Hello,

We make rescue and line-maintenance equipment and sell it through dealers to fire services and power companies. They keep asking for a way to cut cables, branches and hung-up debris without sending anyone up. We want a heavy-load folding quadcopter that carries our thermal cutter on a boom, and other tools on other days. We expect to sell 100 a year.

It must lift 5 kg of tools, boom included, and weigh no more than 20 kg at take-off. For gusts, full lift should be at least 1.8 times that loaded weight. We need 20 minutes of hover with the full load. Customers' chargers are for 12-cell lithium packs, 44.4 V.

The cut must happen at least 500 mm ahead of the turning rotors, and the boom's tip should survive a 20 N knock. The sealed cutter cartridge is fixed: 28 mm diameter, 145 mm long, with a nozzle 15 mm across and 19 mm long, 150 g, fired at 12 V through contacts in its back.

Crews take off from vehicle roofs, so the turning rotors must stay within a 1.5 m square. Folded, with the tool off and the propellers on, it goes into a box 1100 x 700 x 500 mm inside. Unfolding, battery changes and tool changes are done by hand, with gloves and no loose keys.

It works in rain, and beside live lines where a compass can't be trusted. It must take a landing of twice its weight on one side. A person beside it, or one at a distance, must be able to stop all rotors even if the flight computer has hung. The cutter must never fire by a single fault or slip.

We have our own machine shop with mills, lathes, routers, sheet-metal work and printers. Outside firms do our castings, mouldings, extrusions, forming, composites, electronics and finishing.

Regards

# The design

## What the loads come to

Five kilograms of tools on a 13 kg aircraft makes 18 kg at take-off. Each rotor then hovers at 18 × 9.81 / 4 = 44 N. I size arms and motors for 90 N per rotor, 360 N in all.

- Arm: 90 N × 323 mm from rotor axis to hinge face = 29 N m.
- Landing: 2 × 177 N on one skid, so 177 N per leg, or 530 N on the front one if both pads press alike.
- Boom knock: 20 N × 1.21 m from tip to the front of its guides = 24 N m.
- Battery: hover power sets the energy, full thrust sets the current.

## Four arms that must share two flanks

With the arms open, the rotor axes alone stand 707 mm apart, too wide for the 700 mm box.

| Choice | Option | Outcome |
|---|---|---|
| Arm fold | Downward | Lost: the pod's nose would reach 323 + 46 = 369 mm below an axis at 257 or 359 mm, and so into the ground |
| | Sideways, all at one height | Lost: front and rear arms overlap along the same flank |
| | Sideways, at two heights | Chosen: axes at 257 and 359 mm, 120° of fold |
| Propeller | 508 mm | Lost: ideal power rises by 622/508, or 22% |
| | 622 mm | Chosen: 85 mm between discs, 1.33 m square overall |
| Aiming the cutter | Powered joint at the tip | Lost: 0.3 kg there adds 3.5 N m of nose weight |
| | Fixed boom | Chosen: the aircraft aims it |
| Decks and walls | Aluminium throughout | Lost: about twice the mass at equal thickness |
| | Phenolic laminate with aluminium at the loads | Chosen: light and insulating, but less stiff |

The front motors stand upright and the rear ones hang. That brings the propeller planes to 321 and 295 mm despite the 102 mm between the arms.

## A hinge that behaves like a solid arm

The pin stands beside the tube, so the leads run straight through a 22 mm bore. Open, the arm's face bears on the root's 35 mm round face. Hinge pin and latch hook lie at mid-height, so the 29 N m pulls on them with 29 / 0.0175 = 1.7 kN, about 830 N each.

A sprung lever snaps over a 4 mm pin. A thumb screw then drives the hook's 8° wedge on to the pin and draws the faces tight. The hook's tip is a barb, so a pull on the arm closes it. There is 0.6 mm of take-up for wear. Two ball plungers hold the folded arm.

The carbon tube is 30 × 27 mm. At the socket's mouth it sees 90 N × 259 mm = 23 N m, or 26 MPa.

## Rotors without gears

| Per rotor | Needed | Available |
|---|---|---|
| Hover torque, 3500 rpm | 1.3 N m | 1.5 N m rated |
| Full-thrust torque, 5000 rpm | 2.6 N m | 3 N m peak |
| Motor current at 0.056 N m/A | 46 A | 80 A controller |

Thrust and torque are estimates for the test stand. At 20 kg, hover asks 1.3 × 20/18 = 1.44 N m, only 4% under the rating, so the motor's heat must be measured there too. A 170 rpm/V outrunner would idle at 7500 rpm on 44.4 V, which leaves room for load and a falling battery. Two 10 × 22 × 6 bearings carry the shaft. Its head and a screwed retainer take thrust both ways, as upright and hanging motors need.

The blades pivot, so they stow along the arms and straighten as they spin. At full speed a blade pulls about 1400 N. Round its 10 mm brass bush the root leaves 14 × 5.8 mm: 17 MPa on average, with a higher peak at the hole.

## Two decks for the rear arms

Front arms bolt to bulkheads 102 mm high. Rear arms have only 44 mm between mid and top deck, so each deck takes 90 × 357 / 44 = 730 N. Root blocks pass this into two M4 screws per deck, and two milled spars tie the decks together.

Each leg leans 20° and is a 20 × 17 mm tube. A landing bends it with 177 N × 60 mm = 10.7 N m at its socket, or 28 MPa. If both pads press alike, their middle lies 100 mm forward of the legs' middle, and the front leg takes 353 × 150 / 100 = 530 N: 32 N m, or 85 MPa. The skid ahead of it sees more: 177 N × 285 mm = 50 N m, or 134 MPa. An aluminium cleat above each socket spreads the load over the 4 mm floor and into the side wall.

The skids reach 400 mm forward of mid-body and 200 mm aft. Parked with the cutter, the aircraft weighs about 139 N, centred 34 mm forward. With 200 mm forward, roughly 22 N down on the boom's tip, 1268 mm out, would tip it over. With 400 mm it stands up to 139 × 366 / 868 = 59 N, more than the 49 N of 5 kg. Each skid then bends with 99 N × 335 mm = 33 N m, or 88 MPa. The legs stand only 100 mm apart, so the front one is pushed with 446 N and the rear one pulled with 347 N.

## Boom and battery by hand

The tool hangs on a 4 mm sheet shoe that slides between two guides with 0.1 mm of play a side. An index plunger locks it. Two clamps 205 mm apart hold the 25 × 22 mm boom. If the shoe took the whole 24 N m knock alone, its 65 × 4 mm section would see 140 MPa; the boom shares some of it. Parked, the tip can be pressed with up to 59 N before the aircraft tips. Alone, the shoe would then see 59/20 × 140 = 413 MPa and stay bent, so the boom's share must be worked out and the shoe made thicker if that isn't enough; the test of the tip must include that load.

The nose that holds the cartridge has six lobes, 52 mm across, for a gloved hand; flats would need a 36 mm spanner. Squeezing the O-ring behind the cartridge takes about 170 N, which asks 0.2 × 170 N × 34 mm = 1.2 N m at the thread. A hand that pushes with 60 N on each side gives 60 N × 52 mm = 3.1 N m. The lobes add 27 g.

The 30 Ah pack slides in from the tail on acetal rails. Two sprung bolts lock it, and both must be pinched to free it. Its middle lies 27.5 mm aft, against part of the boom's weight.

## Materials and processes at 100 a year

| Pieces | Material | Process and what it asks |
|---|---|---|
| Decks, floor, walls | Phenolic laminate | Routed; rounded slots, relieved tabs |
| Arm roots, sockets, levers, propeller hubs | Aluminium 7075-T6 | Milled; inside corners take the cutter |
| Pods, covers, bulkheads, blocks, fittings | Aluminium 6061-T6 | Milled; castings would still need their bores cut |
| Box pillars, cleats, nose bars | Aluminium 6061-T6 | Sawn bar, tapped |
| Bells, stator carriers | Aluminium 6061-T6 | Turned, bearing and magnet seats in line |
| Shafts and spacers | Stainless 303 | Turned |
| Hinge pins | Stainless 420 | Turned, hardened, ground |
| Blades | PA6-GF30 | Moulded, for 800 alike in two hands |
| Canopy | ASA | Vacuum formed; sides lean 3 to 13° |
| Tool shoe | Aluminium 5052-H32 | Laser-cut and bent |
| Rails, battery bolts | Acetal | Sawn or milled |
| Tool box | ASA | Printed |

Tubes, motor windings and magnets, bearings, controllers, pack, radios and sensors are bought.

## Stopping, firing and wiring

The pack's own switch conducts only while a loop through a flank button and a remote stop receiver is closed. Either cuts all four drives without the flight controller. But the button lies over half a metre inside the rotors' edge, and the rear blades turn only 43 mm higher: nobody could reach it safely there. So the stop receiver comes with two transmitters, one worn by whoever stands beside the aircraft and one kept at a distance. Either opens the loop, and it closes again only when both are switched on and released. The cutter needs its arming plug, an arm line from the stop receiver and a separate fire line.

Power and signal leads stay inside the arms. A bight beside the battery pays out for the front arms, and a loop in the top deck's hatch for the rear ones. Two satellite antennas 292 mm apart give heading without a compass.

## Building and servicing it

The floor takes front corners, rails, pillars, guides, legs and walls. The mid deck arrives with electronics, spars and rear corners. Nose plate, top deck and side panels close it; then come arms, canopy, battery and tool. Boards lift out through the top deck's hatch. A controller comes out with its pod cover.

## Check against the brief

| Target | Verdict |
|---|---|
| 5 kg tools, 20 kg take-off | About 18 kg by estimate, and up to 20 kg with a parachute, so weigh the first. The full 5 kg needs its centre near mid-body: at the boom's tip it would bring the centre of the whole 5/18 × 1.27 = 0.35 m forward, level with the front rotors' axes, and the aircraft couldn't fly |
| Lift 1.8 times weight | 360/177 = 2.0 by estimate, but only 360/196 = 1.83 at 20 kg, with a parachute; to be tested, also on a low battery |
| 20 min hover | 1332 Wh × 0.8 / 2300 W = 28 min in still air, and 28 / (20/18)^1.5 = 24 min at 20 kg; to be tested |
| 44.4 V | Met by the pack, 12 × 3.7 V; the charging lead that fits its plug and closes its enable loop isn't in the model yet |
| Cartridge 28 × 145 mm, 12 V | Fits the nose's 28.5 mm bore, with sprung pins at its back; its firing current must be asked of the buyer and set against the 1 A supply |
| 500 mm ahead of rotors | Met, 609 mm |
| 20 N at the tip | To be tested |
| 1.5 m square | Met, 1.33 m |
| Folded box | Met without the parachute: within 950 × 590 × 435 mm with the blades laid along the arms, even outward; with it, the height must still be checked |
| Changes by hand | Met for arms, battery, the whole tool and the cartridge, whose nose asks 1.2 N m of a hand that gives about 3 N m; gloves to be tried |
| Rain | Sealed bearings, potted controllers and O-rings at hinges and antennas; to be tested |
| Heading near lines | To be tested |
| Landing on one side | Skids see 134 MPa when both pads touch, and 149 MPa at 20 kg, still to be set against the tube maker's strength; floor and leg clamps to be tested, also with a landing on one front pad |
| Independent stop, safe firing | Stop provided, with one stop transmitter worn beside the aircraft and one at a distance. Safe firing missed: with the plug in and the arm line high, a stuck fire line or a shorted firing unit alone fires the cutter. A second switch in series, on a command of its own, must be added; faults to be tested |

Weak spots: a lost rotor means a lost aircraft. A parachute with its own trigger, which also opens the stop loop, must slow the fall; its lowest useful height has to be tested, and it must fit the 500 − 406 = 94 mm that the box leaves above the canopy and the 2 kg left to the aircraft. Many cuts may lie too low for it, so the ground under the aircraft, and as far round it as it flies high, must be kept clear of people. The long skids give a nose-first landing a long lever: 353 N on one front pad alone would bend its skid with 353 N × 285 mm = 101 N m, or 268 MPa, and push the front leg with 1.4 kN; tubes and clamps must be worked out for this before release, and the tubes' walls thickened if they fall short. The cartridge's nose is only hand-tight; whether that holds in flight has to be tested before the cutter is released. The latch hooks will wear and need inspection.

Open points, not yet in the model that follows:

- Holds up the aircraft's release: a slowed fall.
- Holds up the cutter's release: a second firing switch.
- Holds up the battery's release: a charging lead.

design.py (build123d, millimetres) builds the pieces and their assembly, and ends with product, the parts list, where each made piece names the folder of its shop programs. Its other words: bodies: what moves as one, the first standing still; joins: how the copies of a body hold; joints: a tree, each at 0 in the pose drawn; stops: copies that meet at the end of a range; followers: pushed along until they touch; springs: their two ends; cables: drawn only; order: each copy with the way it comes from, and how far; show: about six seconds of the product at work; carries: the load of its use; yearly: how many are made in a year; spec: the ratings, loads, sizes and flows of such a product; drives: what moves each axis; tools: tool points with their payload; balances: it walks, flies, swims or balances. Part 1 of 4:

FILE: design.py
"""Heavy-load folding quadcopter with a boom-mounted cutter. The boom points to +x; the skid pads stand on z = 0."""
from functools import cache
from math import acos, asin, atan2, cos, degrees, hypot, pi, radians, sin, sqrt, tan

from build123d import *


# ---- Layout
DIAGONAL = 1000
ROTOR_XY = DIAGONAL / sqrt(8)
ARM_ANGLE = 50  # from the long axis
FRONT_Z, REAR_Z = 257, 359  # arm axes: the pairs nest above each other when folded
ARM_L = 323  # rotor axis to the hinge's face
FOLD = 120

# ---- Threads and holes
PITCH = {3: 0.5, 4: 0.7, 5: 0.8}
CLEAR = {3: 3.4, 4: 4.5}
SINK = {3: 6.8}  # ISO 10642 head
SEAT_PLAY = 0.1  # a ground tube in its open clamp
PIN_PLAY = 0.03  # a dowel in its reamed hole; bonded in 7075, which a lasting press would crack
RIVET_D, RIVET_HOLE, RIVET_GRIP, RIVET_SEAT = 4, 4.1, 3.6, 9  # blind rivet; the flat under its head

# ---- Arm hinge
ROOT_L, ROOT_FLANGE_T, ROOT_W, ROOT_H = 27, 5, 42, 44
ROOT_BOLTS = (31, 33)  # across, high
FACE_S = ARM_L + ROOT_L  # rotor axis to the frame's corner face
ROOT_DOWEL, ROOT_DOWEL_Z = (3, 12), 15  # two clock the root on the frame
SLEEVE_D, CABLE_BORE, MOUTH_R = 35, 22, 1.5  # the leads run over the bore's rounded mouths as the arm folds
HINGE_Y, HINGE_D, KNUCKLE_R = 24.5, 6, 6.5
FORK_H, FORK_GAP, FORK_FLOOR = 24, 12.2, 17.2
RIB_T, RIDGE_Y, SLIT = 10, 21, 1
SOCKET_L, SOCKET_DEPTH, COLLAR_D, COLLAR_L = 64, 50, 41, 7.5
SOCKET_PINCH = (58, 24)
SOCKET_RIVET_X, SOCKET_RIVET_Z = 30, 16.8  # two rivets clock the tube and keep it in
BUSH_D, BUSH_L, BUSH_FLANGE_D, BUSH_FLANGE_T = 8, 4, 12, 1  # flanged composite bush 6 x 8 x 4
CLIP_GROOVE_D, CLIP_T = 5, 0.7  # DIN 6799 5
DOWEL_D = 4  # ISO 2338
CATCH_AT, LEVER_AT, BOSS_R = (-9, -22.5), (24, -24.5), 4.5
SHANK_Y, TAKE_UP, NOSE_END, NOSE_RAMP = -25.4, 0.6, -21, 30  # the lever has room to go further as its hook wears
HOOK_WEDGE, HOOK_WEDGE_L, HOOK_SWEEP, HOOK_PLAY = 8, 1.9, 6.5, 0.1  # the flank's angle and length; degrees from the pin to the tip, and the play there
ROOT_SEAL_D, SEAL_CORD, SEAL_WIDTH, SEAL_DEPTH = 28.5, 1.5, 2, 1.1  # O-ring grooves
LEVER_END, LEVER_H, HOOK_H, LEVER_IN, LEVER_OUT, LEVER_OPEN = 98, 20, 11, 29.5, 32, 11.2
SPRING_X, SPRING_FROM, SPRING_TO, SPRING_D, SPRING_WIRE, SPRING_FREE = 39, 18.5, 30.5, 5.6, 0.8, 15
LOCK_X, LOCK_D, LOCK_L, LOCK_PAD, LOCK_PAD_Y, LOCK_TURNS = 48, 4, 12, 8, 27, 8  # thumb screw DIN 653 M4 x 12: it bears on the socket's rib and locks the lever
DETENT_R, DETENT_BOSS_R, DETENT_HOLE, DETENT_GAP, DETENT_RAMP = 18, 6, 3.9, 0.25, (28.2, 30.4, 30)  # two balls hold the folded arm with 3 N m; ramp: from, to, angle
DETENT_D, DETENT_L, DETENT_BALL, DETENT_TRAVEL = 8, 16, 4.5, 1.5  # ball plunger M8 x 16
ARM_TUBE = (30, 1.5)  # diameter, wall

# ---- Motor pod: z runs from the arm's axis toward the propeller
POD_D, POD_LOW, POD_TOP, POD_ROOF, POD_WALL = 72, -12, 17, 12, 2.5
POD_SLEEVE_D, POD_SLEEVE_END, POD_NECK = 34, -90, -42
POD_NOSE, POD_NOSE_W, LAMP_W, LAMP_H, LAMP_L = 46, 32, 22, 14, 10
POD_PINCH, POD_RIVET_X = [(-84, 23), (-73, 23)], -80
COVER_T, COVER_PCD, FIN_H, FIN_T, FIN_PITCH, FINS = 2, 64, 3, 2, 6.5, 6
SPINE_W, SPINE_RIB_H = 14, 2  # two ribs run along the sleeve and on over the cover
PHASE_BUSH, LEAD_BUSH = (7, 1, 5), (22, 1.5, 8)  # rubber bushes that pass a bullet plug and an XT60: diameter, wall, length
PHASE_PCD, PHASE_STEP = 55, 30  # each phase lead rises through a bush of its own under its coil, clear of the turning bell and magnets
ESC, BULLET, BULLET_X, BULLET_YS = (42, 36, 12), (5, 8), 4, (-5.5, 0, 5.5)  # the controller, and its three sockets for the motor's plugs
ARM_TUBE_FROM = SOCKET_L - SOCKET_DEPTH
ARM_TUBE_L = ARM_L + POD_NECK - ARM_TUBE_FROM

# ---- Motor, size 6215
BASE_D, BASE_Z, BASE_T, BASE_PCD = 46, 15, 6, 36
STATOR_D, STATOR_BORE, STATOR_Z, STATOR_H, STATOR_TEETH, WINDING = 62, 28, 24.5, 15, 24, 2.5
MAGNET_BORE, MAGNET_D, MAGNET_H, POLES = 62.8, 69, 16, 28
MAGNET_T, POLE_GAP = 1.5, 1.6  # the rest of the ring is the steel that closes their flux
BEARING = (10, 22, 6)  # 6900
CARRIER_TOP, SPACER_D, RETAINER_T = 41, 13.5, 2
BELL_D, BELL_LOW, BELL_IN, BELL_TOP, BELL_BOSS_D, BELL_BOSS_TOP = 71, 18, 43, 46, 30, 49
VENTS, VENT_D, VENT_PCD = 6, 12, 48
SPIGOT_D, SPIGOT_H, HUB_PCD = 14, 3, 22

# ---- Propeller, about 24 x 9.5 inch
PIVOT_R, HUB_BOSS_D, HUB_R, HUB_PLATE_T = 27, 29, 10.5, 3
HUB_SEAT_D, HUB_SEAT_DEPTH = 6, 1.5  # counterbores for the screws that hold the propeller on the bell
BLADE_ROOT_R, BLADE_ROOT_T, BLADE_NECK = 12, 5.8, 14  # a blade pulls 700 N in hover and 1400 N at full speed
EYE_BUSH_D, EYE_BUSH_BORE, EYE_BUSH_KEY = 10, 6.1, (2, 0.4)  # moulded into the root; the groove that keys it: width, depth
BLADE_PLAY, BLADE_RING_D, BLADE_GROOVE_W = 0.2, 15, 2.6
DRAG_CORD, DRAG_GAP = 2, 1.6  # an O-ring in the hub, squeezed a fifth, gives each blade its friction
PIVOT_D, PIVOT_L, PIVOT_THREAD, PIVOT_THREAD_L = 6, 12, 5, 9.5  # shoulder screw ISO 7379
PIVOT_FIT, PIVOT_PILOT, SHIM_T = 6.02, 1, 1  # hub and plate both bear on the shoulder
HUB_T = PIVOT_PILOT + PIVOT_THREAD_L
HUB_TOP = BELL_BOSS_TOP + HUB_T
HUB_PLATE_Z = HUB_TOP + BLADE_ROOT_T + 2 * SHIM_T + BLADE_PLAY
PROP_Z = (HUB_TOP + HUB_PLATE_Z) / 2
BLADE_FOLD = round(180 - degrees(asin((HUB_BOSS_D / 2 + BLADE_ROOT_R) / PIVOT_R)) - 0.1, 1)  # the neck meets the hub's boss
BLADE_ROWS = [  # from the pivot, leading edge, trailing edge, pitch angle, thickness
    (12, 11, -11, 0, 5.4), (22, 11, -14, 8, 5.2), (36, 12, -28, 16, 4.7), (52, 13, -35, 19, 4.4), (80, 14, -34, 17.5, 4.1), (125, 13.5, -30, 14, 3.5),
    (175, 11.5, -25, 11, 2.9), (225, 7.5, -21, 9, 2.3), (260, 2, -18.5, 8, 1.8), (277, -3, -17, 7.5, 1.5), (284, -7, -16, 7.5, 1.4)]
BLADE_CAMBER = 0.04  # of the chord
BLADE_EDGE = 0.8  # land at both edges

# ---- Fuselage
FLOOR_Z, DECK_Z = 228, 334
FLOOR_T, DECK_T, PLATE_T = 4, 3, 2
BOX_Z = FLOOR_Z + FLOOR_T
BOX_H = DECK_Z - BOX_Z
BAY_Z = DECK_Z + DECK_T
TOP_Z = BAY_Z + ROOT_H
LOFT_Z = TOP_Z + DECK_T
BOX_Y, NOSE_X, SIDE_END, TAIL_X, TAIL_Y, LIP = 100, 168, -116, -150, 68, 3
DECK_X, DECK_Y, DECK_S = 195, 111, 345
TOP_X, TOP_Y, TOP_S, HATCH = 172, 105, 339, (244, 108)
TAB_W, TAB_LEAD, ROUTER_R, FLOOR_SLOT_PLAY, DECK_SLOT_PLAY = 16, 0.3, 0.8, 0.2, 0.6
SIDE_TABS, TAIL_TABS = (-102, 0, 99), (0,)
CLEAT, CLEAT_BOLT = (54, 12, 10), 22  # one over each leg: it spreads the leg's load and holds the side wall
NOSE_BAR, NOSE_BAR_BOLT, NOSE_BOLT = (8, 72, 10), 28, 14
BULKHEAD_T, BULKHEAD_BOLTS = 7, (-42, -7, 7)
BLOCK_T, BLOCK_BOLTS = 14, (-7.5, 7.5)
TAIL_FRAME_T, TAIL_BOLT_Y = 8, 60
PILLAR_D, PILLAR_X, PROP_POST_AT = 7, 84, (152, 38)
SPAR_L, SPAR_T, SPAR_WEB, SPAR_RIM, SPAR_Y, SPAR_BOLTS = 152, 6, 1.5, 4, 91, (-69, -23, 23, 69)  # shear webs between the decks
POST_X, POST_T, POST_W, POST_FOOT_Y, POST_HEAD_Y, POST_BOLTS = 92, 8, 14, 107, 101, (14, 30)
PANEL_FROM, PANEL_TO = -114, 107
CAMERA_Z, CAMERA_Y, CAMERA_D, CAMERA_BODY_D, CAMERA_BOLTS, PILOT_Y, RANGER_Y, BARREL_D = 297, 26, 44, 28, 36, -14, -38, 12
BUTTON_AT = (-16, 252)  # x, z: low on the right flank; only for rotors at rest, as the rear blades turn just 43 mm higher
TAIL_LAMP_Z, TAIL_LAMP_D = 293, 8
WHIP_Y, WHIP_L, WHIP_THREAD, WHIP_STUB, WHIP_HOLE = 86, 140, 6.35, 13, 6.5  # SMA bulkhead, 1/4-36 UNS
PANEL_NUT_T = 2

# ---- Canopy
CANOPY_Z, CANOPY_TOP, CANOPY_WALL = 333, 406, 2
CANOPY_X, CANOPY_Y, CANOPY_NOSE_Y, CANOPY_SIDE_X = 210, 116, 58, 128
CANOPY_LEAN = (13, 7, 3)  # ends, cheeks, sides; the lower edge doesn't tuck in
CANOPY_CORNER_R, CANOPY_EDGE_R, CROWN_Y, ROOF_R = 22, 6, 41, 135
NOTCH_END, NOTCH_Z, NOTCH_R = -184, 378, 3.2
WINDOW_W, WINDOW_H, WINDOW_UP, PANE_LAP, PANE_T = 50, 56, 36, 4, 1.5
CANOPY_BOLTS = [(x, y) for x in (-155, 0, 155) for y in (-70, 70)]
CANOPY_POST, BOARD_POST = 14, 10
PUCK_X, PUCK_H, PUCK_TOP_D, PUCK_FOOT_D, PUCK_SKIRT_D = 146, 29, 50, 58, 80
PUCK_BORE, PUCK_DEPTH, PUCK_PCD, PUCK_SEAL_D, LEAD_HOLE = 40, 26, 49, 61.5, 12

# ---- Battery
PACK_L, PACK_W, PACK_H, PACK_Z = 245, 102, 94, 236
PACK_BOLTS = [(y, z) for y in (-36, 36) for z in (-41, 38)]
RAIL_Y, RAIL_W, RAIL_H, RAIL_FROM, RAIL_TO, RAIL_BOLTS = 41, 8, 8, -141, 92, (-128, -75, 80)
RAIL_RAMP, RAIL_PLAY, MOUTH_LEAD, PLUG_FLOAT = (10, 2), 0.3, 2, 0.8  # lead-ins; the rails and guides touch before a plug does
DOOR_T, DOOR_W, DOOR_H = 2.5, 112, 98
HANDLE_D, HANDLE_W, HANDLE_OUT, HANDLE_R, HANDLE_ZS = 6, 100, 46, 20, (262, 276)
BOLT_Z, BOLT_CASE, BOLT_CASE_SCREWS = 302, (104, 22, 13), (88, 15)  # the latch on the door
BOLT_W, BOLT_T, BOLT_FROM, BOLT_CATCH, BOLT_TRAVEL, BOLT_RAMP, BOLT_PLAY = 9, 10, 6, 4, 4.6, 25, 0.1
GRIP_FROM, GRIP_TO, GRIP_TOP = 14, 20, 22  # a finger and a thumb pinch the bolts' grips together
BOLT_SPRING_L, BOLT_SPRING_D, BOLT_SPRING_WIRE, BOLT_SPRING_FREE = 22, 6.8, 0.7, 31  # 8 N shut, 15 N open
KEEPER_FROM, KEEPER_TO, KEEPER_L, KEEPER_H, KEEPER_BOLT, KEEPER_LEAD = DOOR_W / 2 + 0.5, TAIL_Y - 2, 28, 16, 9, 1
KEEPER_Y = (KEEPER_FROM + KEEPER_TO) / 2
PACK_MID = PACK_Z + PACK_H / 2
SOCKET_X = TAIL_X + PACK_L

# ---- Avionics
BOARD_AT, BOARD_L, BOARD_W, BOARD_T, BOARD_BOLTS = (-62, 0), 104, 96, 2, (94, 86)
PILOT_UNIT_X, DAMPER_GRID, DAMPER_H, DAMPER_THREAD = 30, (44, 76), 10, 3.5
RECEIVER_AT, RADIO_AT, STOP_UNIT_AT, RADAR_X, UNIT_BOLTS = (98, 28), (98, -28), (0, -66), 182, 30
RISER_AT = (98, 72)  # the front arms' leads
FEED_AT = (-48, 72)  # the battery's leads and the tool's
TOOL_FEED_AT, NOSE_FEED_AT = (-104, -66), (138, 0)
DECK_GROMMET, FLOOR_GROMMET = (25, 19, 3, 30), (12, 8, 2, 16)  # hole, bore, panel, flange; an XT60 passes the first
FLOOR_RECESS = (FLOOR_GROMMET[3] + 2, FLOOR_T - FLOOR_GROMMET[2])  # diameter, depth

MOTOR_PLUG, MOTOR_PINS, LUG_XS, LUG_Y = (45, 24), 7.2, ((17.5, 31), (-17.5, -4)), 38  # on the power board: XT60 outlets; the battery's M5 terminals, two for each pole, plus first
OUTLET_X, OUTLET_YS, ARM_INLET = 32, [6.5 - 11.8 * k for k in range(5)], (-30, -40)  # 5 V twice; 12 V for radio, sensors and tool
OUTLET_PINS = 2.5  # JST XH

# ---- Landing gear
SKID_Y, SKID_FRONT, SKID_REAR, PAD_D, PAD_L, LEG_X, LEG_LEAN = 170, 400, 200, 40, 100, 50, 20  # long in front, against a load on the boom's tip
SKID_L = SKID_FRONT + SKID_REAR
GEAR_TUBE, FITTING_D, EAR_T, EAR_BOLT, EAR_OUT = (20, 1.5), 24, 10, 17.5, 21
TEE_L, TEE_TOP, TEE_SEAT, LEG_L = 30, 48, 12, 199
FOOT_W, FOOT_NECK, FOOT_END, FOOT_BOLT = 44, -12, -45, (16.5, 3)
SKID_Z = PAD_D / 2
LEG_RUN = (FLOOR_Z - SKID_Z) / cos(radians(LEG_LEAN))
LEG_TOP_Y = SKID_Y - LEG_RUN * sin(radians(LEG_LEAN))

# ---- Tool
BOOM_Z, BOOM_TUBE, BOOM_FROM, BOOM_TO = 205, (25, 1.5), -73, 1100
PAYLOAD_SQUARE, GUIDE_L, GUIDE_T, GUIDE_IN, GUIDE_OUT = 100, 124, 8, 28, 39
SHOE_T, SHOE_Y, SHOE_FROM, SHOE_PLAY, SHOE_SIDE_PLAY = 4, 32.7, -96, 0.25, 0.1
SHOE_TO, CHEEK_Y, CHEEK_Z, CHEEK_R = 158, 70, 186, 4
SHOE_WINDOW_X, SHOE_WINDOW, SHOE_RELIEF_R = 110, (24, 84), 5  # all behind the window stays solid: it takes the boom's moment from the cheeks to the guides
SHOE_Z = FLOOR_Z - SHOE_T - SHOE_PLAY
CLAMP_XS, CLAMP_T, CLAMP_D, CLAMP_W, CLAMP_BOLT, CLAMP_PINCH, PLUNGER_Y = (-65, 140), 14, 33, 44, 17, 23, 29
PLUNGER_D, PLUNGER_PIN, PLUNGER_TRAVEL, PLUNGER_THREAD, PLUNGER_HOLE = 8, 4, 4, 15, 5  # index plunger M8 x 1
PLUNGER_Z = FLOOR_Z - 1 - PLUNGER_THREAD  # drawn back, its pin clears the floor by 1
TOOL_BOX, TOOL_BOX_Z, TOOL_BOX_WALL, TOOL_BOX_BOLTS = (86, 136, 44), 175, 2, (56, 42)
HOLDER_X, HOLDER_CONE, HOLDER_L, HOLDER_D, NOSE_L, NOSE_D = 1060, 43, 166, 38, 42, 26
HOLDER_BORE, HOLDER_SEAT, NOSE_THREAD, NOSE_PITCH, NOSE_THREAD_L = 32.5, 49.5, 34, 1.5, 14
CUTTER_AT, CUTTER_D, CUTTER_L, NOZZLE_D, NOZZLE_L, LINER, LINER_L = 50, 28, 145, 15, 19, (32, 1.5), 102
BOOM_BUNG = (22, 9.75, 12)  # diameter, wall, length: it grips the cutter's lead
BUFFER_D, BUFFER_CORD, BUFFER_GAP = 21.5, 2.5, 2  # the O-ring behind the cartridge
CONTACT_D, CONTACT_RING_R = 12, 5  # sprung pins meet a pad and a ring on the cartridge's back
LOBES, LOBE_D, LOBE_L, LOBE_CUT_D, LOBE_CUT_PCD = 6, 52, 16, 20, 61  # a gloved hand turns the nose by its lobes
KEY_AT = (0, 46)  # the arming plug, under the tool box

LOW = (Align.CENTER, Align.CENTER, Align.MIN)
HIGH = (Align.CENTER, Align.CENTER, Align.MAX)
SIDES = (1, -1)


# ---- Features that many pieces share
def facing(at, way):
    """A place whose z points along way."""
    return Plane(origin=at, z_dir=way).location


def grid(across, along):
    return [(i * across / 2, j * along / 2) for i in SIDES for j in SIDES]


def ring(diameter, count, start=45):
    return [(diameter / 2 * cos(a), diameter / 2 * sin(a)) for a in (radians(start + k * 360 / count) for k in range(count))]


def bore(places, diameter, depth):
    """Holes that run down each place's -z."""
    with Locations(*places):
        Cylinder(diameter / 2, depth, align=HIGH, mode=Mode.SUBTRACT)


def tap(places, size, depth):
    """Blind threads, drilled three pitches deeper."""
    bore(places, size, depth)
    bore(places, size - PITCH[size], depth + 3 * PITCH[size])


def countersink(places):
    bore(places, CLEAR[3], 6)
    with Locations(*places):
        Cone(CLEAR[3] / 2, SINK[3] / 2, (SINK[3] - CLEAR[3]) / 2, align=HIGH, mode=Mode.SUBTRACT)


def pinch(places, thickness):
    """Screws across a slit ear: clear in the near half, tapped in the far one."""
    bore(places, 3, thickness + 1)
    bore(places, CLEAR[3], thickness / 2)


def seal_groove(plane, diameter, width=SEAL_WIDTH, depth=SEAL_DEPTH):
    """For an O-ring, down the plane's -z."""
    inner, outer = (diameter - width) / 2, (diameter + width) / 2
    add(plane * turned([(inner, 0), (outer, 0), (outer, -depth), (inner, -depth)]), mode=Mode.SUBTRACT)


def slab(x0, x1, y0, y1, z0, z1, mode=Mode.ADD):
    with Locations((x0, y0, z0)):
        Box(x1 - x0, y1 - y0, z1 - z0, align=Align.MIN, mode=mode)


def ribbed(diameter, left, right, thickness, radius):
    """Section of a sleeve with a rib from left to right, blended by the cutter's radius."""
    with BuildSketch() as section:
        Circle(diameter / 2)
        with Locations(((left + right) / 2, 0)):
            Rectangle(right - left, thickness)
        fillet([v for v in section.vertices() if abs(hypot(v.X, v.Y) - diameter / 2) < 1e-4 and abs(abs(v.Y) - thickness / 2) < 1e-4], radius)
    return section.sketch


def rounded(corners):
    """Outline through corners (x, y) or (x, y, radius)."""
    with BuildSketch() as outline:
        points = [c[:2] for c in corners]
        clockwise = sum((b[0] - a[0]) * (b[1] + a[1]) for a, b in zip(points, points[1:] + points[:1])) > 0
        Polygon(*(points[::-1] if clockwise else points), align=None)
        for x, y, radius in (c for c in corners if len(c) == 3):
            fillet(outline.vertices().sort_by_distance((x, y, 0))[0], radius)
    return outline.sketch


def both_sides(half):
    return half + [(c[0], -c[1], *c[2:]) for c in reversed(half)]


def tangent(point, centre, radius, side):
    """Where a line from point touches a circle."""
    dx, dy = point[0] - centre[0], point[1] - centre[1]
    a = atan2(dy, dx) + side * acos(radius / hypot(dx, dy))
    return centre[0] + radius * cos(a), centre[1] + radius * sin(a)


def turned(profile):
    """A piece revolved about z from its half section (r, z) or (r, z, radius)."""
    with BuildPart() as piece:
        revolve(Plane.XZ * rounded(profile), axis=Axis.Z)
    return piece.part


def tube(diameter, wall, length):
    with BuildPart() as piece:
        with BuildSketch():
            Circle(diameter / 2)
            Circle(diameter / 2 - wall, mode=Mode.SUBTRACT)
        extrude(amount=length)
    return piece.part


def slit_saw(plane, centre, toward, radius=20):
    """A slit in plane that ends in the saw's round; the saw leaves from centre along toward."""
    with BuildPart() as cut:
        with BuildSketch(plane):
            SlotCenterPoint((centre[0] + toward[0] * 20, centre[1] + toward[1] * 20), centre, 2 * radius)
        extrude(amount=SLIT / 2, both=True)
    return cut.part


# ---- Arm hinge: x runs out along the arm from the hinge's face, +y is the side that it folds to
HINGE = (0, HINGE_Y)
DETENT_AT = (DETENT_R * cos(radians(FOLD)), HINGE_Y + DETENT_R * sin(radians(FOLD)))
SOCKET_SAW, POD_SAW = (SOCKET_L - 14, 33), (POD_SLEEVE_END + 17, 33)  # where the slitting saw's centre stops


def round_mouth(piece):
    fillet([e for e in piece.edges().filter_by(GeomType.CIRCLE) if abs(e.radius - CABLE_BORE / 2) < 1e-4 and e.arc_center.length < 1e-4], MOUTH_R)


@cache
def make_arm_root():
    back, toe = ROOT_FLANGE_T - ROOT_L, (2.4, HINGE_Y - KNUCKLE_R)
    hinge_foot, catch_foot, catch_toe = (back, ROOT_W / 2), (back, -ROOT_W / 2), (0, -ROOT_W / 2)
    with BuildSketch() as plan:
        add(rounded([catch_foot, tangent(catch_foot, CATCH_AT, BOSS_R, 1), tangent(catch_toe, CATCH_AT, BOSS_R, -1), catch_toe, (0, toe[1]), toe,
                     tangent(toe, HINGE, KNUCKLE_R, 1), tangent(hinge_foot, HINGE, KNUCKLE_R, -1), hinge_foot]))
        with Locations(HINGE):
            Circle(KNUCKLE_R)
        with Locations(CATCH_AT):
            Circle(BOSS_R)
        SlotCenterPoint((DETENT_AT[0] / 2, (HINGE_Y + DETENT_AT[1]) / 2), DETENT_AT, 2 * DETENT_BOSS_R)  # ears for the ball plungers
        fillet(plan.vertices().sort_by_distance((DETENT_AT[0], HINGE_Y + 3, 0))[0], 5.2)
    with BuildPart() as root:
        extrude(Plane.YZ.offset(back) * ribbed(SLEEVE_D, -35, 50, FORK_H, 5.2), ROOT_L + KNUCKLE_R)
        extrude(plan.sketch, ROOT_H / 2, both=True, mode=Mode.INTERSECT)
        with BuildSketch(Plane.YZ.offset(-ROOT_L)):
            RectangleRounded(ROOT_W, ROOT_H, 5)
        extrude(amount=ROOT_FLANGE_T)
        slab(-ROOT_L, 10, FORK_FLOOR, 50, -FORK_GAP / 2, FORK_GAP / 2, Mode.SUBTRACT)  # fork of the hinge
        slab(-ROOT_L, 10, -40, -FORK_FLOOR, -FORK_GAP / 2, FORK_GAP / 2, Mode.SUBTRACT)  # fork of the catch pin
        bore([facing((0, 0, 0), (1, 0, 0))], CABLE_BORE, ROOT_L)
        round_mouth(root)
        seal_groove(Plane.YZ, ROOT_SEAL_D)  # its O-ring keeps spray out of the joint
        bore([facing((back, y, z), (1, 0, 0)) for y, z in grid(*ROOT_BOLTS)], CLEAR[4], ROOT_FLANGE_T)
        bore([(*HINGE, FORK_H / 2)], HINGE_D, FORK_H)
        dowels, depth = [facing((-ROOT_L, 0, side * ROOT_DOWEL_Z), (-1, 0, 0)) for side in SIDES], ROOT_DOWEL[1] - BULKHEAD_T + 1
        bore(dowels, ROOT_DOWEL[0] + PIN_PLAY, depth)
        bore(dowels, ROOT_DOWEL[0] - 0.2, depth + 1)
        bore([(*CATCH_AT, FORK_H / 2)], DOWEL_D + PIN_PLAY, FORK_H)
        bore([(*DETENT_AT, FORK_H / 2)], DETENT_D, FORK_H)
    return root.part


@cache
def make_arm_socket():
    toe, rest, (ramp_from, ramp_to, ramp) = (-2.4, HINGE_Y - KNUCKLE_R), SHANK_Y + TAKE_UP, DETENT_RAMP
    heel = Vector(-7, FORK_FLOOR - HINGE_Y).rotate(Axis.Z, -FOLD) + Vector(HINGE)  # lies on the fork's floor when folded
    ear_x, ear_y = SOCKET_PINCH[0] - 6, SOCKET_PINCH[1] + 4
    with BuildSketch() as plan:
        add(rounded([(0, rest), (LEVER_AT[0] - 10, rest, 5.2), (LEVER_AT[0] - 3, LEVER_AT[1] - BOSS_R, 3), (LEVER_AT[0] + 3, LEVER_AT[1] - BOSS_R, 3),
                     (LEVER_AT[0] + 10, -RIDGE_Y, 5.2), (SOCKET_L, -RIDGE_Y), (SOCKET_L, ear_y, 2), (ear_x, ear_y, 3), (ear_x - 8, RIDGE_Y + 0.5, 5.2),
                     (DETENT_R + 16, RIDGE_Y + 0.5, 5.2), (DETENT_R + 4, ramp_to + 1), (COLLAR_L + 1, ramp_to + 1), (heel.X + 3, heel.Y), (heel.X, heel.Y), tangent((heel.X, heel.Y), HINGE, KNUCKLE_R, 1), tangent(toe, HINGE, KNUCKLE_R, -1), toe, (0, toe[1])]))
        with Locations(HINGE):
            Circle(KNUCKLE_R)
    with BuildSketch() as collar:
        Circle(COLLAR_D / 2)
        with Locations((FORK_FLOOR, 0)):
            Rectangle(10, COLLAR_D, align=(Align.MIN, Align.CENTER), mode=Mode.SUBTRACT)  # room for the fork
        Rectangle(80, RIB_T)
    with BuildSketch() as sleeve:
        add(ribbed(SLEEVE_D, -40, ramp_from, RIB_T, 6.2))
        add(rounded(both_sides([(ramp_from, RIB_T / 2), (ramp_to, RIB_T / 2 - (ramp_to - ramp_from) * tan(radians(ramp)))])))  # lifts the balls on to the rib
    with BuildPart() as socket:
        extrude(Plane.YZ.offset(COLLAR_L) * sleeve.sketch, SOCKET_L - COLLAR_L)
        extrude(Plane.YZ.offset(-10) * collar.sketch, COLLAR_L + 10)
        extrude(plan.sketch, COLLAR_D, both=True, mode=Mode.INTERSECT)
        bore([facing((SOCKET_L, 0, 0), (1, 0, 0))], ARM_TUBE[0] + SEAT_PLAY, SOCKET_DEPTH)
        bore([facing((SOCKET_L, 0, 0), (1, 0, 0))], CABLE_BORE, SOCKET_L)
        round_mouth(socket)
        bore([(*HINGE, RIB_T / 2)], BUSH_D, RIB_T)
        bore([(DETENT_R, HINGE_Y, RIB_T / 2)], DETENT_HOLE, RIB_T)
        bore([(*LEVER_AT, RIB_T / 2)], DOWEL_D + PIN_PLAY, RIB_T)
        bore([facing((SPRING_X, -LEVER_IN, 0), (0, -1, 0))], 6, LEVER_IN - SPRING_FROM)
        with BuildSketch(Plane.XZ):  # flats for the rivets' heads
            with Locations(*[(SOCKET_RIVET_X, side * (SOCKET_RIVET_Z + 6)) for side in SIDES]):
                RectangleRounded(RIVET_SEAT + 10.4, 12, 5.2)
        extrude(amount=RIVET_SEAT, both=True, mode=Mode.SUBTRACT)
        bore([(SOCKET_RIVET_X, 0, SLEEVE_D / 2)], RIVET_HOLE, SLEEVE_D)
        pinch([(*SOCKET_PINCH, RIB_T / 2)], RIB_T)
        add(slit_saw(Plane.XY, SOCKET_SAW, (1, 0)), mode=Mode.SUBTRACT)
    return socket.part


@cache
def make_latch_lever():
    """The hook's root is a wedge, which the thumb screw drives on to the pin to draw the hinge's faces tight. Its tip is a barb, which a pull on the arm draws shut."""
    pivot, reach = Vector(LEVER_AT), Vector(CATCH_AT) - Vector(LEVER_AT)
    across = reach.normalized().rotate(Axis.Z, HOOK_WEDGE)
    touch, flank = Vector(CATCH_AT) + across * DOWEL_D / 2, across.rotate(Axis.Z, -90)
    throat, valley = touch + flank * (SHANK_Y - touch.Y) / flank.Y, touch + flank * HOOK_WEDGE_L
    tip = pivot + reach.normalized().rotate(Axis.Z, -HOOK_SWEEP) * (reach.length + DOWEL_D / 2 + HOOK_PLAY)
    crest, channel = tip.X - 2, LEVER_AT[0] - 13
    with BuildSketch(Plane.XZ) as side:
        add(rounded(both_sides([(NOSE_END - 1, HOOK_H / 2), (2, HOOK_H / 2, 3.2), (8, LEVER_H / 2, 3), (60, LEVER_H / 2), (LEVER_END, 7, 3)])))
    with BuildPart() as lever:
        extrude(rounded([(throat.X, throat.Y, 1.6), (valley.X, valley.Y), (tip.X, tip.Y), (crest, tip.Y), (NOSE_END, tip.Y - (crest - NOSE_END) * tan(radians(NOSE_RAMP))),
                         (NOSE_END, -LEVER_OUT), (LEVER_END, -LEVER_OUT), (LEVER_END, -LEVER_IN), (72, -LEVER_IN, 20), (LEVER_AT[0] + 2, LEVER_AT[1] + BOSS_R, 4),
                         (LEVER_AT[0] - 4, LEVER_AT[1] + BOSS_R, 3), (channel + 2, SHANK_Y, 3.2)]), LEVER_H / 2, both=True)
        extrude(side.sketch, 40, both=True, mode=Mode.INTERSECT)
        for floor, start, end in ((LOCK_PAD_Y, channel, 2 * LEVER_END), (LEVER_IN, channel, LOCK_X - LOCK_PAD / 2), (LEVER_IN, LOCK_X + LOCK_PAD / 2, 2 * LEVER_END)):
            with BuildSketch(Plane.XZ.offset(floor)):  # straddles the socket's rib; a pad stays for the thumb screw
                with Locations((start, 0)):
                    RectangleRounded(end - start, RIB_T + 0.4, 3.2, align=(Align.MIN, Align.CENTER))
            extrude(amount=-12, mode=Mode.SUBTRACT)
        bore([(*LEVER_AT, LEVER_H / 2)], DOWEL_D + PIN_PLAY, LEVER_H)
        bore([facing((SPRING_X, -LEVER_IN, 0), (0, 1, 0))], 6, SPRING_TO - LEVER_IN)
        bore([facing((LOCK_X, -LOCK_PAD_Y, 0), (0, 1, 0))], LOCK_D, LEVER_OUT - LOCK_PAD_Y)
    return lever.part


@cache
def make_latch_spring():
    return tube(SPRING_D, SPRING_WIRE, SPRING_TO - SPRING_FROM)


@cache
def make_hinge_pin():
    r, groove = HINGE_D / 2 - 0.015, -FORK_H - 0.1
    return turned([(0, 2), (4, 2), (4.5, 1.5), (4.5, 0), (r, 0), (r, groove), (CLIP_GROOVE_D / 2, groove), (CLIP_GROOVE_D / 2, groove - 0.8),
                   (r, groove - 0.8), (r, groove - 2.4), (r - 0.5, groove - 2.9), (0, groove - 2.9)])


@cache
def make_arm_tube():
    """The rivets' holes are drilled through those of socket and pod while the arm lies in its jig."""
    with BuildPart() as arm:
        add(tube(*ARM_TUBE, ARM_TUBE_L))
        bore([facing((-ARM_TUBE[0] / 2, 0, SOCKET_RIVET_X - ARM_TUBE_FROM), (-1, 0, 0))], RIVET_HOLE, ARM_TUBE[0])
        bore([facing((ARM_TUBE[0] / 2, 0, ARM_L + POD_RIVET_X - ARM_TUBE_FROM), (1, 0, 0))], RIVET_HOLE, ARM_TUBE[0] / 2)
    return arm.part


# ---- Motor pod: about the rotor's axis, x out along the arm
PHASE_HOLES = ring(PHASE_PCD, 360 // PHASE_STEP, -PHASE_STEP)[:3]


def pod_plan(neck):
    with BuildSketch() as plan:
        Circle(POD_D / 2)
        add(rounded([(0, -POD_NOSE_W / 2), (POD_NOSE, -POD_NOSE_W / 2, 3), (POD_NOSE, POD_NOSE_W / 2, 3), (0, POD_NOSE_W / 2)]))
        if neck:
            Rectangle(50, POD_SLEEVE_D, align=(Align.MAX, Align.CENTER))
        fillet([v for v in plan.vertices() if abs(hypot(v.X, v.Y) - POD_D / 2) < 1e-4 and abs(v.Y) > 1], 5.2)
    return plan.sketch


@cache
def make_motor_pod():
    ear_x, ear_y, half = POD_PINCH[1][0] + 5, POD_PINCH[1][1] + 4, POD_SLEEVE_D / 2
    with BuildSketch() as room:
        Circle(POD_D / 2 - POD_WALL)
        with Locations(*ring(COVER_PCD, 4)):
            Circle(3.5, mode=Mode.SUBTRACT)
        fillet([v for v in room.vertices() if abs(v.Y) > 1], 3.2)
    with BuildSketch() as sleeve:
        add(ribbed(POD_SLEEVE_D, 0, ear_y, RIB_T, 5.2))
        add(ribbed(POD_SLEEVE_D, 0, half + SPINE_RIB_H, SPINE_W, 5.2), rotation=-90)
    with BuildPart() as pod:
        extrude(Plane.XY.offset(POD_LOW) * pod_plan(neck=True), POD_TOP - POD_LOW)
        slab(POD_NECK - 20, POD_NECK, -30, 30, -30, 30, Mode.SUBTRACT)
        slab(POD_NECK, -POD_D / 2 - 1, -half, half, -half, POD_LOW)
        extrude(Plane.YZ.offset(POD_SLEEVE_END) * sleeve.sketch, POD_NECK - POD_SLEEVE_END)
        slab(POD_SLEEVE_END, POD_NECK, -RIVET_SEAT / 2, RIVET_SEAT / 2, -half - SPINE_RIB_H, -half, Mode.SUBTRACT)
        bore([facing((POD_RIVET_X, 0, -half), (0, 0, -1))], RIVET_HOLE, half)
        extrude(rounded([(ear_x, 40), (ear_x, ear_y), (ear_x + 12, half, 5.2), (POD_NECK + 1, half), (POD_NECK + 1, 40)]), 12, both=True, mode=Mode.SUBTRACT)
        extrude(Plane.XY.offset(POD_LOW) * room.sketch, POD_ROOF - POD_LOW, mode=Mode.SUBTRACT)  # the controller's room
        slab(25, POD_NOSE, -LAMP_W / 2, LAMP_W / 2, POD_LOW, POD_LOW + LAMP_H, Mode.SUBTRACT)
        bore([facing((POD_SLEEVE_END, 0, 0), (-1, 0, 0))], ARM_TUBE[0] + SEAT_PLAY, POD_NECK - POD_SLEEVE_END)
        bore([facing((POD_SLEEVE_END, 0, 0), (-1, 0, 0))], LEAD_BUSH[0], 62)
        bore([(0, 0, POD_TOP)], BASE_D + 0.05, POD_TOP - BASE_Z)
        bore([(0, 0, POD_TOP)], 24, POD_TOP - POD_ROOF)
        bore([(x, y, POD_TOP) for x, y in PHASE_HOLES], PHASE_BUSH[0], POD_TOP - POD_ROOF)
        bore([(x, y, BASE_Z) for x, y in ring(BASE_PCD, 4)], CLEAR[4], BASE_Z - POD_ROOF)
        tap([facing((x, y, POD_LOW), (0, 0, -1)) for x, y in ring(COVER_PCD, 4)], 3, 7)
        pinch([facing((x, y, -RIB_T / 2), (0, 0, -1)) for x, y in POD_PINCH], RIB_T)
        add(slit_saw(Plane.XY, POD_SAW, (-1, 0)), mode=Mode.SUBTRACT)
    return pod.part


@cache
def make_pod_cover():
    """The controller's heat sink. z = 0 lies on the pod."""
    with BuildSketch() as fins:
        with GridLocations(FIN_PITCH, 1, FINS, 1):
            Rectangle(FIN_T, POD_D + 2)
        with Locations((-POD_D / 2 - 1, 0)):
            Rectangle(POD_D - 4, SPINE_W, align=(Align.MIN, Align.CENTER))
        fillet([v for v in fins.vertices() if abs(abs(v.Y) - SPINE_W / 2) < 1e-4 and abs(v.X) < POD_D / 3], 2.1)
    with BuildPart() as cover:
        extrude(Plane.XY.offset(-COVER_T) * fins.sketch, -FIN_H)
        slab(-50, 50, -50, 50, -COVER_T, 0)
        slab(-50, 50, -RIVET_SEAT / 2, RIVET_SEAT / 2, -COVER_T - FIN_H, SPINE_RIB_H - COVER_T - FIN_H, Mode.SUBTRACT)
        extrude(pod_plan(neck=False), -COVER_T - FIN_H, mode=Mode.INTERSECT)
        bore([(x, y, 0) for x, y in ring(COVER_PCD, 4)], CLEAR[3], COVER_T)
    return cover.part


# ---- Motor: in the pod's coordinates
@cache
def make_stator_carrier():
    seat, top, web = BEARING[1] / 2 + 0.01, CARRIER_TOP, 9.5  # the rings are bonded: a press fit would come loose in warm aluminium
    with BuildPart() as carrier:
        add(turned([(seat + 0.3, BASE_Z), (BASE_D / 2 - 0.5, BASE_Z), (BASE_D / 2, BASE_Z + 0.5), (BASE_D / 2, BASE_Z + BASE_T), (15.2, BASE_Z + BASE_T), (15.2, STATOR_Z),
                    (STATOR_BORE / 2 - 0.02, STATOR_Z), (STATOR_BORE / 2 - 0.02, top - 0.5), (STATOR_BORE / 2 - 0.52, top), (seat + 0.3, top), (seat, top - 0.3),
                    (seat, top - BEARING[2]), (web, top - BEARING[2]), (web, BASE_Z + BEARING[2]), (seat, BASE_Z + BEARING[2]), (seat, BASE_Z + 0.3)]))
        bore([(x, y, BASE_Z + BASE_T) for x, y in ring(BASE_PCD, 4)], 4, BASE_T)
    return carrier.part


@cache
def make_rotor_bell():
    r, seat, shaft, step = BELL_D / 2, MAGNET_D / 2 + 0.02, BEARING[0] / 2, STATOR_Z + (STATOR_H + MAGNET_H) / 2
    with BuildPart() as bell:
        add(turned([(seat + 0.4, BELL_LOW), (r, BELL_LOW), (r, BELL_TOP - 2), (r - 2, BELL_TOP), (BELL_BOSS_D / 2 + 2, BELL_TOP), (BELL_BOSS_D / 2, BELL_BOSS_TOP),
                    (shaft + 0.4, BELL_BOSS_TOP), (shaft, BELL_BOSS_TOP - 0.4), (shaft, BELL_IN), (seat - 1.5, BELL_IN), (seat - 1.5, step), (seat, step), (seat, BELL_LOW + 0.4)]))
        bore([(x, y, BELL_TOP) for x, y in ring(VENT_PCD, VENTS, 0)], VENT_D, BELL_TOP - BELL_IN)
        bore([(x, y, BELL_BOSS_TOP) for x, y in ring(HUB_PCD, 4)], 3, BELL_BOSS_TOP - BELL_IN)
    return bell.part


@cache
def make_rotor_shaft():
    """Its head centres the propeller; the retainer draws bell, collar, inner rings and spacer against it."""
    r, end, top = BEARING[0] / 2, BASE_Z + 0.3, BELL_BOSS_TOP + SPIGOT_H
    with BuildPart() as shaft:
        add(turned([(0, end), (r - 0.5, end), (r, end + 0.5), (r, BELL_IN - 1), (r + 0.015, BELL_IN - 0.5), (r + 0.015, BELL_BOSS_TOP), (SPIGOT_D / 2 - 0.02, BELL_BOSS_TOP),
                    (SPIGOT_D / 2 - 0.02, top - 0.5), (SPIGOT_D / 2 - 0.52, top), (0, top)]))
        tap([facing((0, 0, end), (0, 0, -1))], 4, 9)
    return shaft.part


@cache
def make_bearing_spacer():
    return tube(SPACER_D, (SPACER_D - BEARING[0] - 0.2) / 2, CARRIER_TOP - BASE_Z - 2 * BEARING[2])


@cache
def make_thrust_collar():
    return tube(SPACER_D, (SPACER_D - BEARING[0] - 0.2) / 2, BELL_IN - CARRIER_TOP)


@cache
def make_shaft_retainer():
    return tube(SPACER_D, (SPACER_D - CLEAR[4]) / 2, RETAINER_T)


# ---- Propeller
def hub_plan():
    with BuildSketch() as plan:
        SlotCenterToCenter(2 * PIVOT_R, 2 * HUB_R)
        Circle(HUB_BOSS_D / 2)
        fillet([v for v in plan.vertices() if abs(abs(v.Y) - HUB_R) < 1e-4 and abs(v.X) < PIVOT_R - 1], 12)
    return plan.sketch


@cache
def make_propeller_hub():
    height = HUB_PLATE_Z - BELL_BOSS_TOP
    with BuildPart() as hub:
        extrude(hub_plan(), HUB_T)
        Cylinder(HUB_BOSS_D / 2, height, align=LOW)
        bore([(0, 0, height)], 12, height)
        bore([facing((0, 0, 0), (0, 0, -1))], SPIGOT_D, SPIGOT_H + 0.5)
        bore([(x, y, height) for x, y in ring(HUB_PCD, 4)], CLEAR[3], height)
        bore([(side * PIVOT_R, 0, HUB_T) for side in SIDES], PIVOT_THREAD, HUB_T)
        bore([(side * PIVOT_R, 0, HUB_T) for side in SIDES], PIVOT_FIT, PIVOT_PILOT)
        for side in SIDES:
            seal_groove(Plane((side * PIVOT_R, 0, HUB_T)), BLADE_RING_D, BLADE_GROOVE_W, DRAG_GAP - BLADE_PLAY)
    return hub.part


@cache
def make_hub_plate():
    with BuildPart() as plate:
        extrude(hub_plan(), HUB_PLATE_T)
        bore([(0, 0, HUB_PLATE_T)], 10, HUB_PLATE_T)
        bore([(x, y, HUB_PLATE_T) for x, y in ring(HUB_PCD, 4)], CLEAR[3], HUB_PLATE_T)
        bore([(x, y, HUB_PLATE_T) for x, y in ring(HUB_PCD, 4)], HUB_SEAT_D, HUB_SEAT_DEPTH)
        bore([(side * PIVOT_R, 0, HUB_PLATE_T) for side in SIDES], PIVOT_FIT, HUB_PLATE_T)
    return plate.part


@cache
def make_blade_shim():
    """As wide as the hub, to bear the blade's flapping moment."""
    return tube(2 * HUB_R, HUB_R - PIVOT_D / 2 - 0.15, SHIM_T)


@cache
def make_blade_bush():
    r, inner, end, (key, deep) = EYE_BUSH_D / 2, EYE_BUSH_BORE / 2, BLADE_ROOT_T / 2, EYE_BUSH_KEY
    return turned(both_sides([(inner, end), (r, end), (r, key / 2), (r - deep, key / 2)]))


def aerofoil(row, side):
    """Points from the leading to the trailing edge: side 1 on the back, -1 on the face, 0 on the camber line."""
    x, lead, trail, angle, thick = row
    camber = min(angle / 6, 1) * BLADE_CAMBER * (lead - trail)
    points = []
    for f in (0, 0.04, 0.12, 0.3, 0.5, 0.75, 1):
        y = lead + (trail - lead) * f
        swell = 2.6 * sqrt(f) * (1 - f)
        points.append(Vector(x, y, y * tan(radians(angle)) + 4 * camber * f * (1 - f) + side * (BLADE_EDGE + (thick - BLADE_EDGE) * swell) / 2))
    return points


def blade_sections():
    """Rows at finer steps along the span, on smooth curves through BLADE_ROWS."""
    spots = [12, 17, 22, 29, 36, 44, 52, 64, 80, 100, 125, 150, 175, 200, 225, 245, 260, 270, 277, 284]
    curves = [Edge.make_spline([Vector(row[0], row[k]) for row in BLADE_ROWS], parameters=[row[0] for row in BLADE_ROWS]).geom_adaptor() for k in range(1, 5)]
    return [(x, *(curve.Value(x).Y() for curve in curves)) for x in spots]


@cache
def make_blade_ccw():
    """About its pivot: the span runs along x and the leading edge lies toward +y."""
    with BuildPart() as blade:
        sections = []
        for row in blade_sections():
            back, face = aerofoil(row, 1), aerofoil(row, -1)
            sections.append(Wire([Edge.make_spline(back, parameters=list(range(7))), Edge.make_line(back[-1], face[-1]),
                                  Edge.make_spline(face[::-1], parameters=list(range(7))), Edge.make_line(face[0], back[0])]))
        add(Solid.make_loft(sections))
        with BuildSketch():
            Circle(BLADE_ROOT_R)
            Rectangle(BLADE_NECK, 2 * BLADE_ROOT_R, align=(Align.MIN, Align.CENTER))
        extrude(amount=BLADE_ROOT_T / 2, both=True)
        Cylinder(EYE_BUSH_BORE / 2, BLADE_ROOT_T, mode=Mode.SUBTRACT)
        add(make_blade_bush(), mode=Mode.SUBTRACT)
    return blade.part


@cache
def make_blade_cw():
    with BuildPart() as blade:
        add(mirror(make_blade_ccw(), Plane.XZ, mode=Mode.PRIVATE))
    return blade.part


# ---- Fuselage
COS, SIN = cos(radians(ARM_ANGLE)), sin(radians(ARM_ANGLE))
ARMS = {"front left": (1, 1), "front right": (1, -1), "rear left": (-1, 1), "rear right": (-1, -1)}


def on_arm(sx, sy, x, y=0):
    """Plan position of a point x out from an arm's hinge face and y toward the flank."""
    return sx * (ROTOR_XY - (ARM_L - x) * COS - y * SIN), sy * (ROTOR_XY - (ARM_L - x) * SIN + y * COS)


def corner_x(y, s=FACE_S):
    """Where a corner face, s from the rotor's axis, crosses y."""
    return ROTOR_XY - (s - (ROTOR_XY - y) * SIN) / COS


def corner_y(x, s=FACE_S):
    return ROTOR_XY - (s - (ROTOR_XY - x) * COS) / SIN


def octagon(x, y, s):
    return rounded(both_sides([(x, corner_y(x, s), 6), (corner_x(y, s), y, 6), (-corner_x(y, s), y, 6), (-x, corner_y(x, s), 6)]))


def mirrored(x, y):
    return [(x, y), (x, -y)]


SIDE_FRONT = corner_x(BOX_Y)
NOSE_Y = corner_y(NOSE_X)
BULKHEAD_FLANK = (SIDE_FRONT - on_arm(1, 1, -ROOT_L)[0]) / -SIN
BULKHEAD_NOSE = (NOSE_X - on_arm(1, 1, -ROOT_L)[0]) / -SIN
TAIL_WALL_L = hypot(TAIL_X - SIDE_END, TAIL_Y - BOX_Y)
SEAM = 2  # each wall stops this short of a corner
# Each wall lies on a plane whose x runs along it and whose y points up
SIDE_WALLS = [Plane((0, BOX_Y - PLATE_T, BOX_Z), (1, 0, 0), (0, -1, 0)).offset(-PLATE_T), Plane((0, PLATE_T - BOX_Y, BOX_Z), (1, 0, 0), (0, -1, 0))]
NOSE_WALL = Plane((NOSE_X - PLATE_T, 0, BOX_Z), (0, 1, 0), (1, 0, 0))
TAIL_WALLS = [Plane(((SIDE_END + TAIL_X) / 2, side * (BOX_Y + TAIL_Y) / 2, BOX_Z), (side * (TAIL_X - SIDE_END), TAIL_Y - BOX_Y, 0),
                    (TAIL_Y - BOX_Y, side * (SIDE_END - TAIL_X), 0)).offset(-PLATE_T) for side in SIDES]
BULKHEAD_HOLES = [on_arm(1, side, -ROOT_L - BULKHEAD_T / 2, y) for side in SIDES for y in BULKHEAD_BOLTS]
BLOCK_HOLES = [on_arm(-1, side, -ROOT_L - BLOCK_T / 2, y) for side in SIDES for y in BLOCK_BOLTS]
TAIL_HOLES = mirrored(TAIL_X + TAIL_FRAME_T / 2, TAIL_BOLT_Y)
PILLAR_HOLES = grid(2 * PILLAR_X, 2 * (BOX_Y - PLATE_T) - PILLAR_D)
NOSE_BAR_X = NOSE_X - PLATE_T - NOSE_BAR[0] / 2
NOSE_HOLES = [(side * NOSE_BOLT, z) for side in SIDES for z in (NOSE_BAR[2] / 2, BOX_H - NOSE_BAR[2] / 2)]
BOX_HOLES = BULKHEAD_HOLES + TAIL_HOLES + PILLAR_HOLES
NOSE_BAR_HOLES = mirrored(NOSE_BAR_X, NOSE_BAR_BOLT)
GROMMET_HOLES = mirrored(*RISER_AT) + mirrored(*FEED_AT) + [NOSE_FEED_AT]
FOOT_HOLES = [(x + dx, y) for x, y in grid(2 * LEG_X, 2 * (LEG_TOP_Y - FOOT_BOLT[1])) for dx in (FOOT_BOLT[0], -FOOT_BOLT[0])]
CLEAT_HOLES = [(side * LEG_X + end * CLEAT_BOLT, CLEAT[2] / 2) for side in SIDES for end in SIDES]
RAIL_HOLES, TOP_RAIL_HOLES = [p for x in RAIL_BOLTS for p in mirrored(x, RAIL_Y)], [(x, 0) for x in RAIL_BOLTS]
SPAR_HOLES = [p for x in SPAR_BOLTS for p in mirrored(x, SPAR_Y)]
SOCKET_HOLES = mirrored(SOCKET_X + 16, UNIT_BOLTS / 2)
CONTACT_HOLES = mirrored(SHOE_FROM - 8, 10)
BOARD_HOLES = [(BOARD_AT[0] + x, BOARD_AT[1] + y) for x, y in grid(*BOARD_BOLTS)]
DAMPER_HOLES = [(PILOT_UNIT_X + x, y) for x, y in grid(*DAMPER_GRID)]
UNIT_FEET = [(side * UNIT_BOLTS / 2, 0) for side in SIDES]
UNIT_HOLES = [(x + foot, y) for x, y in (RECEIVER_AT, RADIO_AT, STOP_UNIT_AT) for foot, _ in UNIT_FEET] + grid(2 * RADAR_X, UNIT_BOLTS)


def holes(points, diameter):
    with Locations(*points):
        Circle(diameter / 2, mode=Mode.SUBTRACT)


def tab_slots(play):
    for walls, tabs in ((SIDE_WALLS, SIDE_TABS), (TAIL_WALLS, TAIL_TABS)):
        for wall in walls:
            for at in (wall.from_local_coords((x, 0, PLATE_T / 2)) for x in tabs):
                with Locations((at.X, at.Y)):
                    RectangleRounded(TAB_W + 2 * ROUTER_R, PLATE_T + play, ROUTER_R, rotation=degrees(atan2(wall.x_dir.Y, wall.x_dir.X)), mode=Mode.SUBTRACT)

@cache
def make_floor():
    s = FACE_S - LIP
    with BuildPart() as floor:
        with BuildSketch():
            add(rounded(both_sides([(NOSE_X + LIP, corner_y(NOSE_X + LIP, s), 4), (corner_x(BOX_Y + LIP, s), BOX_Y + LIP, 4), (SIDE_END - 1, BOX_Y + LIP, 4), (TAIL_X - LIP, TAIL_Y + 1, 4)])))
            tab_slots(FLOOR_SLOT_PLAY)
            holes(CONTACT_HOLES, CLEAR[3])
            holes(FOOT_HOLES + grid(PAYLOAD_SQUARE, PAYLOAD_SQUARE), CLEAR[4])
            holes(mirrored(0, WHIP_Y), WHIP_HOLE)
            holes([(CLAMP_XS[1], PLUNGER_Y)], PLUNGER_HOLE)
            holes([TOOL_FEED_AT], FLOOR_GROMMET[0])
        extrude(amount=FLOOR_T)
        bore([facing((*TOOL_FEED_AT, 0), (0, 0, -1))], *FLOOR_RECESS)
        countersink([facing((x, y, 0), (0, 0, -1)) for x, y in BOX_HOLES + NOSE_BAR_HOLES + RAIL_HOLES + SOCKET_HOLES])  # flush, so that the shoe slides past
    return floor.part


@cache
def make_mid_deck():
    with BuildPart() as deck:
        with BuildSketch():
            add(octagon(DECK_X, DECK_Y, DECK_S))
            tab_slots(DECK_SLOT_PLAY)
            holes(BOX_HOLES + NOSE_BAR_HOLES + TOP_RAIL_HOLES + SPAR_HOLES + BOARD_HOLES + DAMPER_HOLES + UNIT_HOLES + mirrored(*PROP_POST_AT) + grid(2 * POST_X, 2 * POST_FOOT_Y), CLEAR[3])
            holes(BLOCK_HOLES, CLEAR[4])
            holes(GROMMET_HOLES, DECK_GROMMET[0])
        extrude(amount=DECK_T)
    return deck.part


@cache
def make_top_deck():
    with BuildPart() as deck:
        with BuildSketch():
            add(octagon(TOP_X, TOP_Y, TOP_S))
            RectangleRounded(*HATCH, 10, mode=Mode.SUBTRACT)  # boards and units lift out through it
            holes(mirrored(*PROP_POST_AT) + grid(2 * POST_X, 2 * POST_HEAD_Y) + SPAR_HOLES + CANOPY_BOLTS, CLEAR[3])
            holes(BLOCK_HOLES, CLEAR[4])
        extrude(amount=DECK_T)
    return deck.part


def wall_outline(start, end, tabs):
    """A wall of the box, with tabs into floor and deck; the reliefs beside them lie inside the slots."""
    with BuildSketch() as outline:
        with Locations((start, 0)):
            Rectangle(end - start, BOX_H, align=Align.MIN)
        with Locations(*[(x, -PLATE_T) for x in tabs]):
            Rectangle(TAB_W, BOX_H + 2 * PLATE_T, align=(Align.CENTER, Align.MIN))
        chamfer(outline.vertices().group_by(Axis.Y)[0] + outline.vertices().group_by(Axis.Y)[-1], TAB_LEAD)
        holes([(x + side * TAB_W / 2, y) for x in tabs for side in SIDES for y in (-ROUTER_R, BOX_H + ROUTER_R)], 2 * ROUTER_R)
    return outline.sketch


def side_wall(*barrels):
    with BuildPart() as wall:
        extrude(wall_outline(SIDE_END + 1, SIDE_FRONT - SEAM, SIDE_TABS), PLATE_T)
        bore([(x, y, PLATE_T) for x, y in CLEAT_HOLES], CLEAR[3], PLATE_T)
        for x, z in barrels:
            bore([(x, z - BOX_Z, PLATE_T)], BARREL_D + 0.2, PLATE_T)
    return wall.part


@cache
def make_side_wall():
    return side_wall()


@cache
def make_side_wall_right():
    return side_wall(BUTTON_AT)


@cache
def make_tail_wall():
    with BuildPart() as wall:
        extrude(wall_outline(1 - TAIL_WALL_L / 2, TAIL_WALL_L / 2 - 1, TAIL_TABS), PLATE_T)
    return wall.part


@cache
def make_tail_wall_right():
    with BuildPart() as wall:
        add(make_tail_wall())
        bore([(0, TAIL_LAMP_Z - BOX_Z, PLATE_T)], TAIL_LAMP_D + 0.2, PLATE_T)
    return wall.part


CLEAT_FEET = [(side * FOOT_BOLT[0], LEG_TOP_Y - FOOT_BOLT[1] - BOX_Y + PLATE_T) for side in SIDES]


@cache
def make_wall_cleat():
    """y = 0 is the face that the side wall lies on; the leg socket's screws pass through it."""
    length, width, height = CLEAT
    with BuildPart() as cleat:
        slab(-length / 2, length / 2, -width, 0, 0, height)
        bore([(x, y, height) for x, y in CLEAT_FEET], CLEAR[4], height)
        bore([facing((side * CLEAT_BOLT, 0, height / 2), (0, 1, 0)) for side in SIDES], 3, width)
    return cleat.part


@cache
def make_nose_plate():
    """Comes off with its cameras, and opens the front of the box."""
    high = CAMERA_Z - BOX_Z
    with BuildPart() as plate:
        with BuildSketch():
            with Locations((0, BOX_H / 2)):
                RectangleRounded(2 * (NOSE_Y - SEAM - 1), BOX_H - 0.6, 1)
            holes(NOSE_HOLES, CLEAR[3])
            holes([(CAMERA_Y, high)], CAMERA_BODY_D + 0.4)
            holes([(CAMERA_Y, high + side * CAMERA_BOLTS / 2) for side in SIDES], CLEAR[3])
            holes([(PILOT_Y, high), (RANGER_Y, high)], BARREL_D + 0.2)
        extrude(amount=PLATE_T)
    return plate.part


@cache
def make_nose_bar():
    """One lies on the floor and one under the deck, behind the nose plate."""
    with BuildPart() as bar:
        Box(*NOSE_BAR)
        bore([(0, side * NOSE_BAR_BOLT, NOSE_BAR[2] / 2) for side in SIDES], 3, NOSE_BAR[2])
        bore([facing((NOSE_BAR[0] / 2, side * NOSE_BOLT, 0), (1, 0, 0)) for side in SIDES], 3, NOSE_BAR[0])
    return bar.part


@cache
def make_bay_panel():
    with BuildPart() as panel:
        with BuildSketch():
            add(rounded([(PANEL_FROM, 0, 2), (PANEL_TO - 0.5, 0, 2), (PANEL_TO - 0.5, NOTCH_Z - DECK_Z - 0.5, NOTCH_R), (PANEL_FROM, NOTCH_Z - DECK_Z - 0.5, 2)]))
            holes([(side * POST_X, DECK_T + z) for side in SIDES for z in POST_BOLTS], CLEAR[3])
        extrude(amount=PLATE_T)
    return panel.part
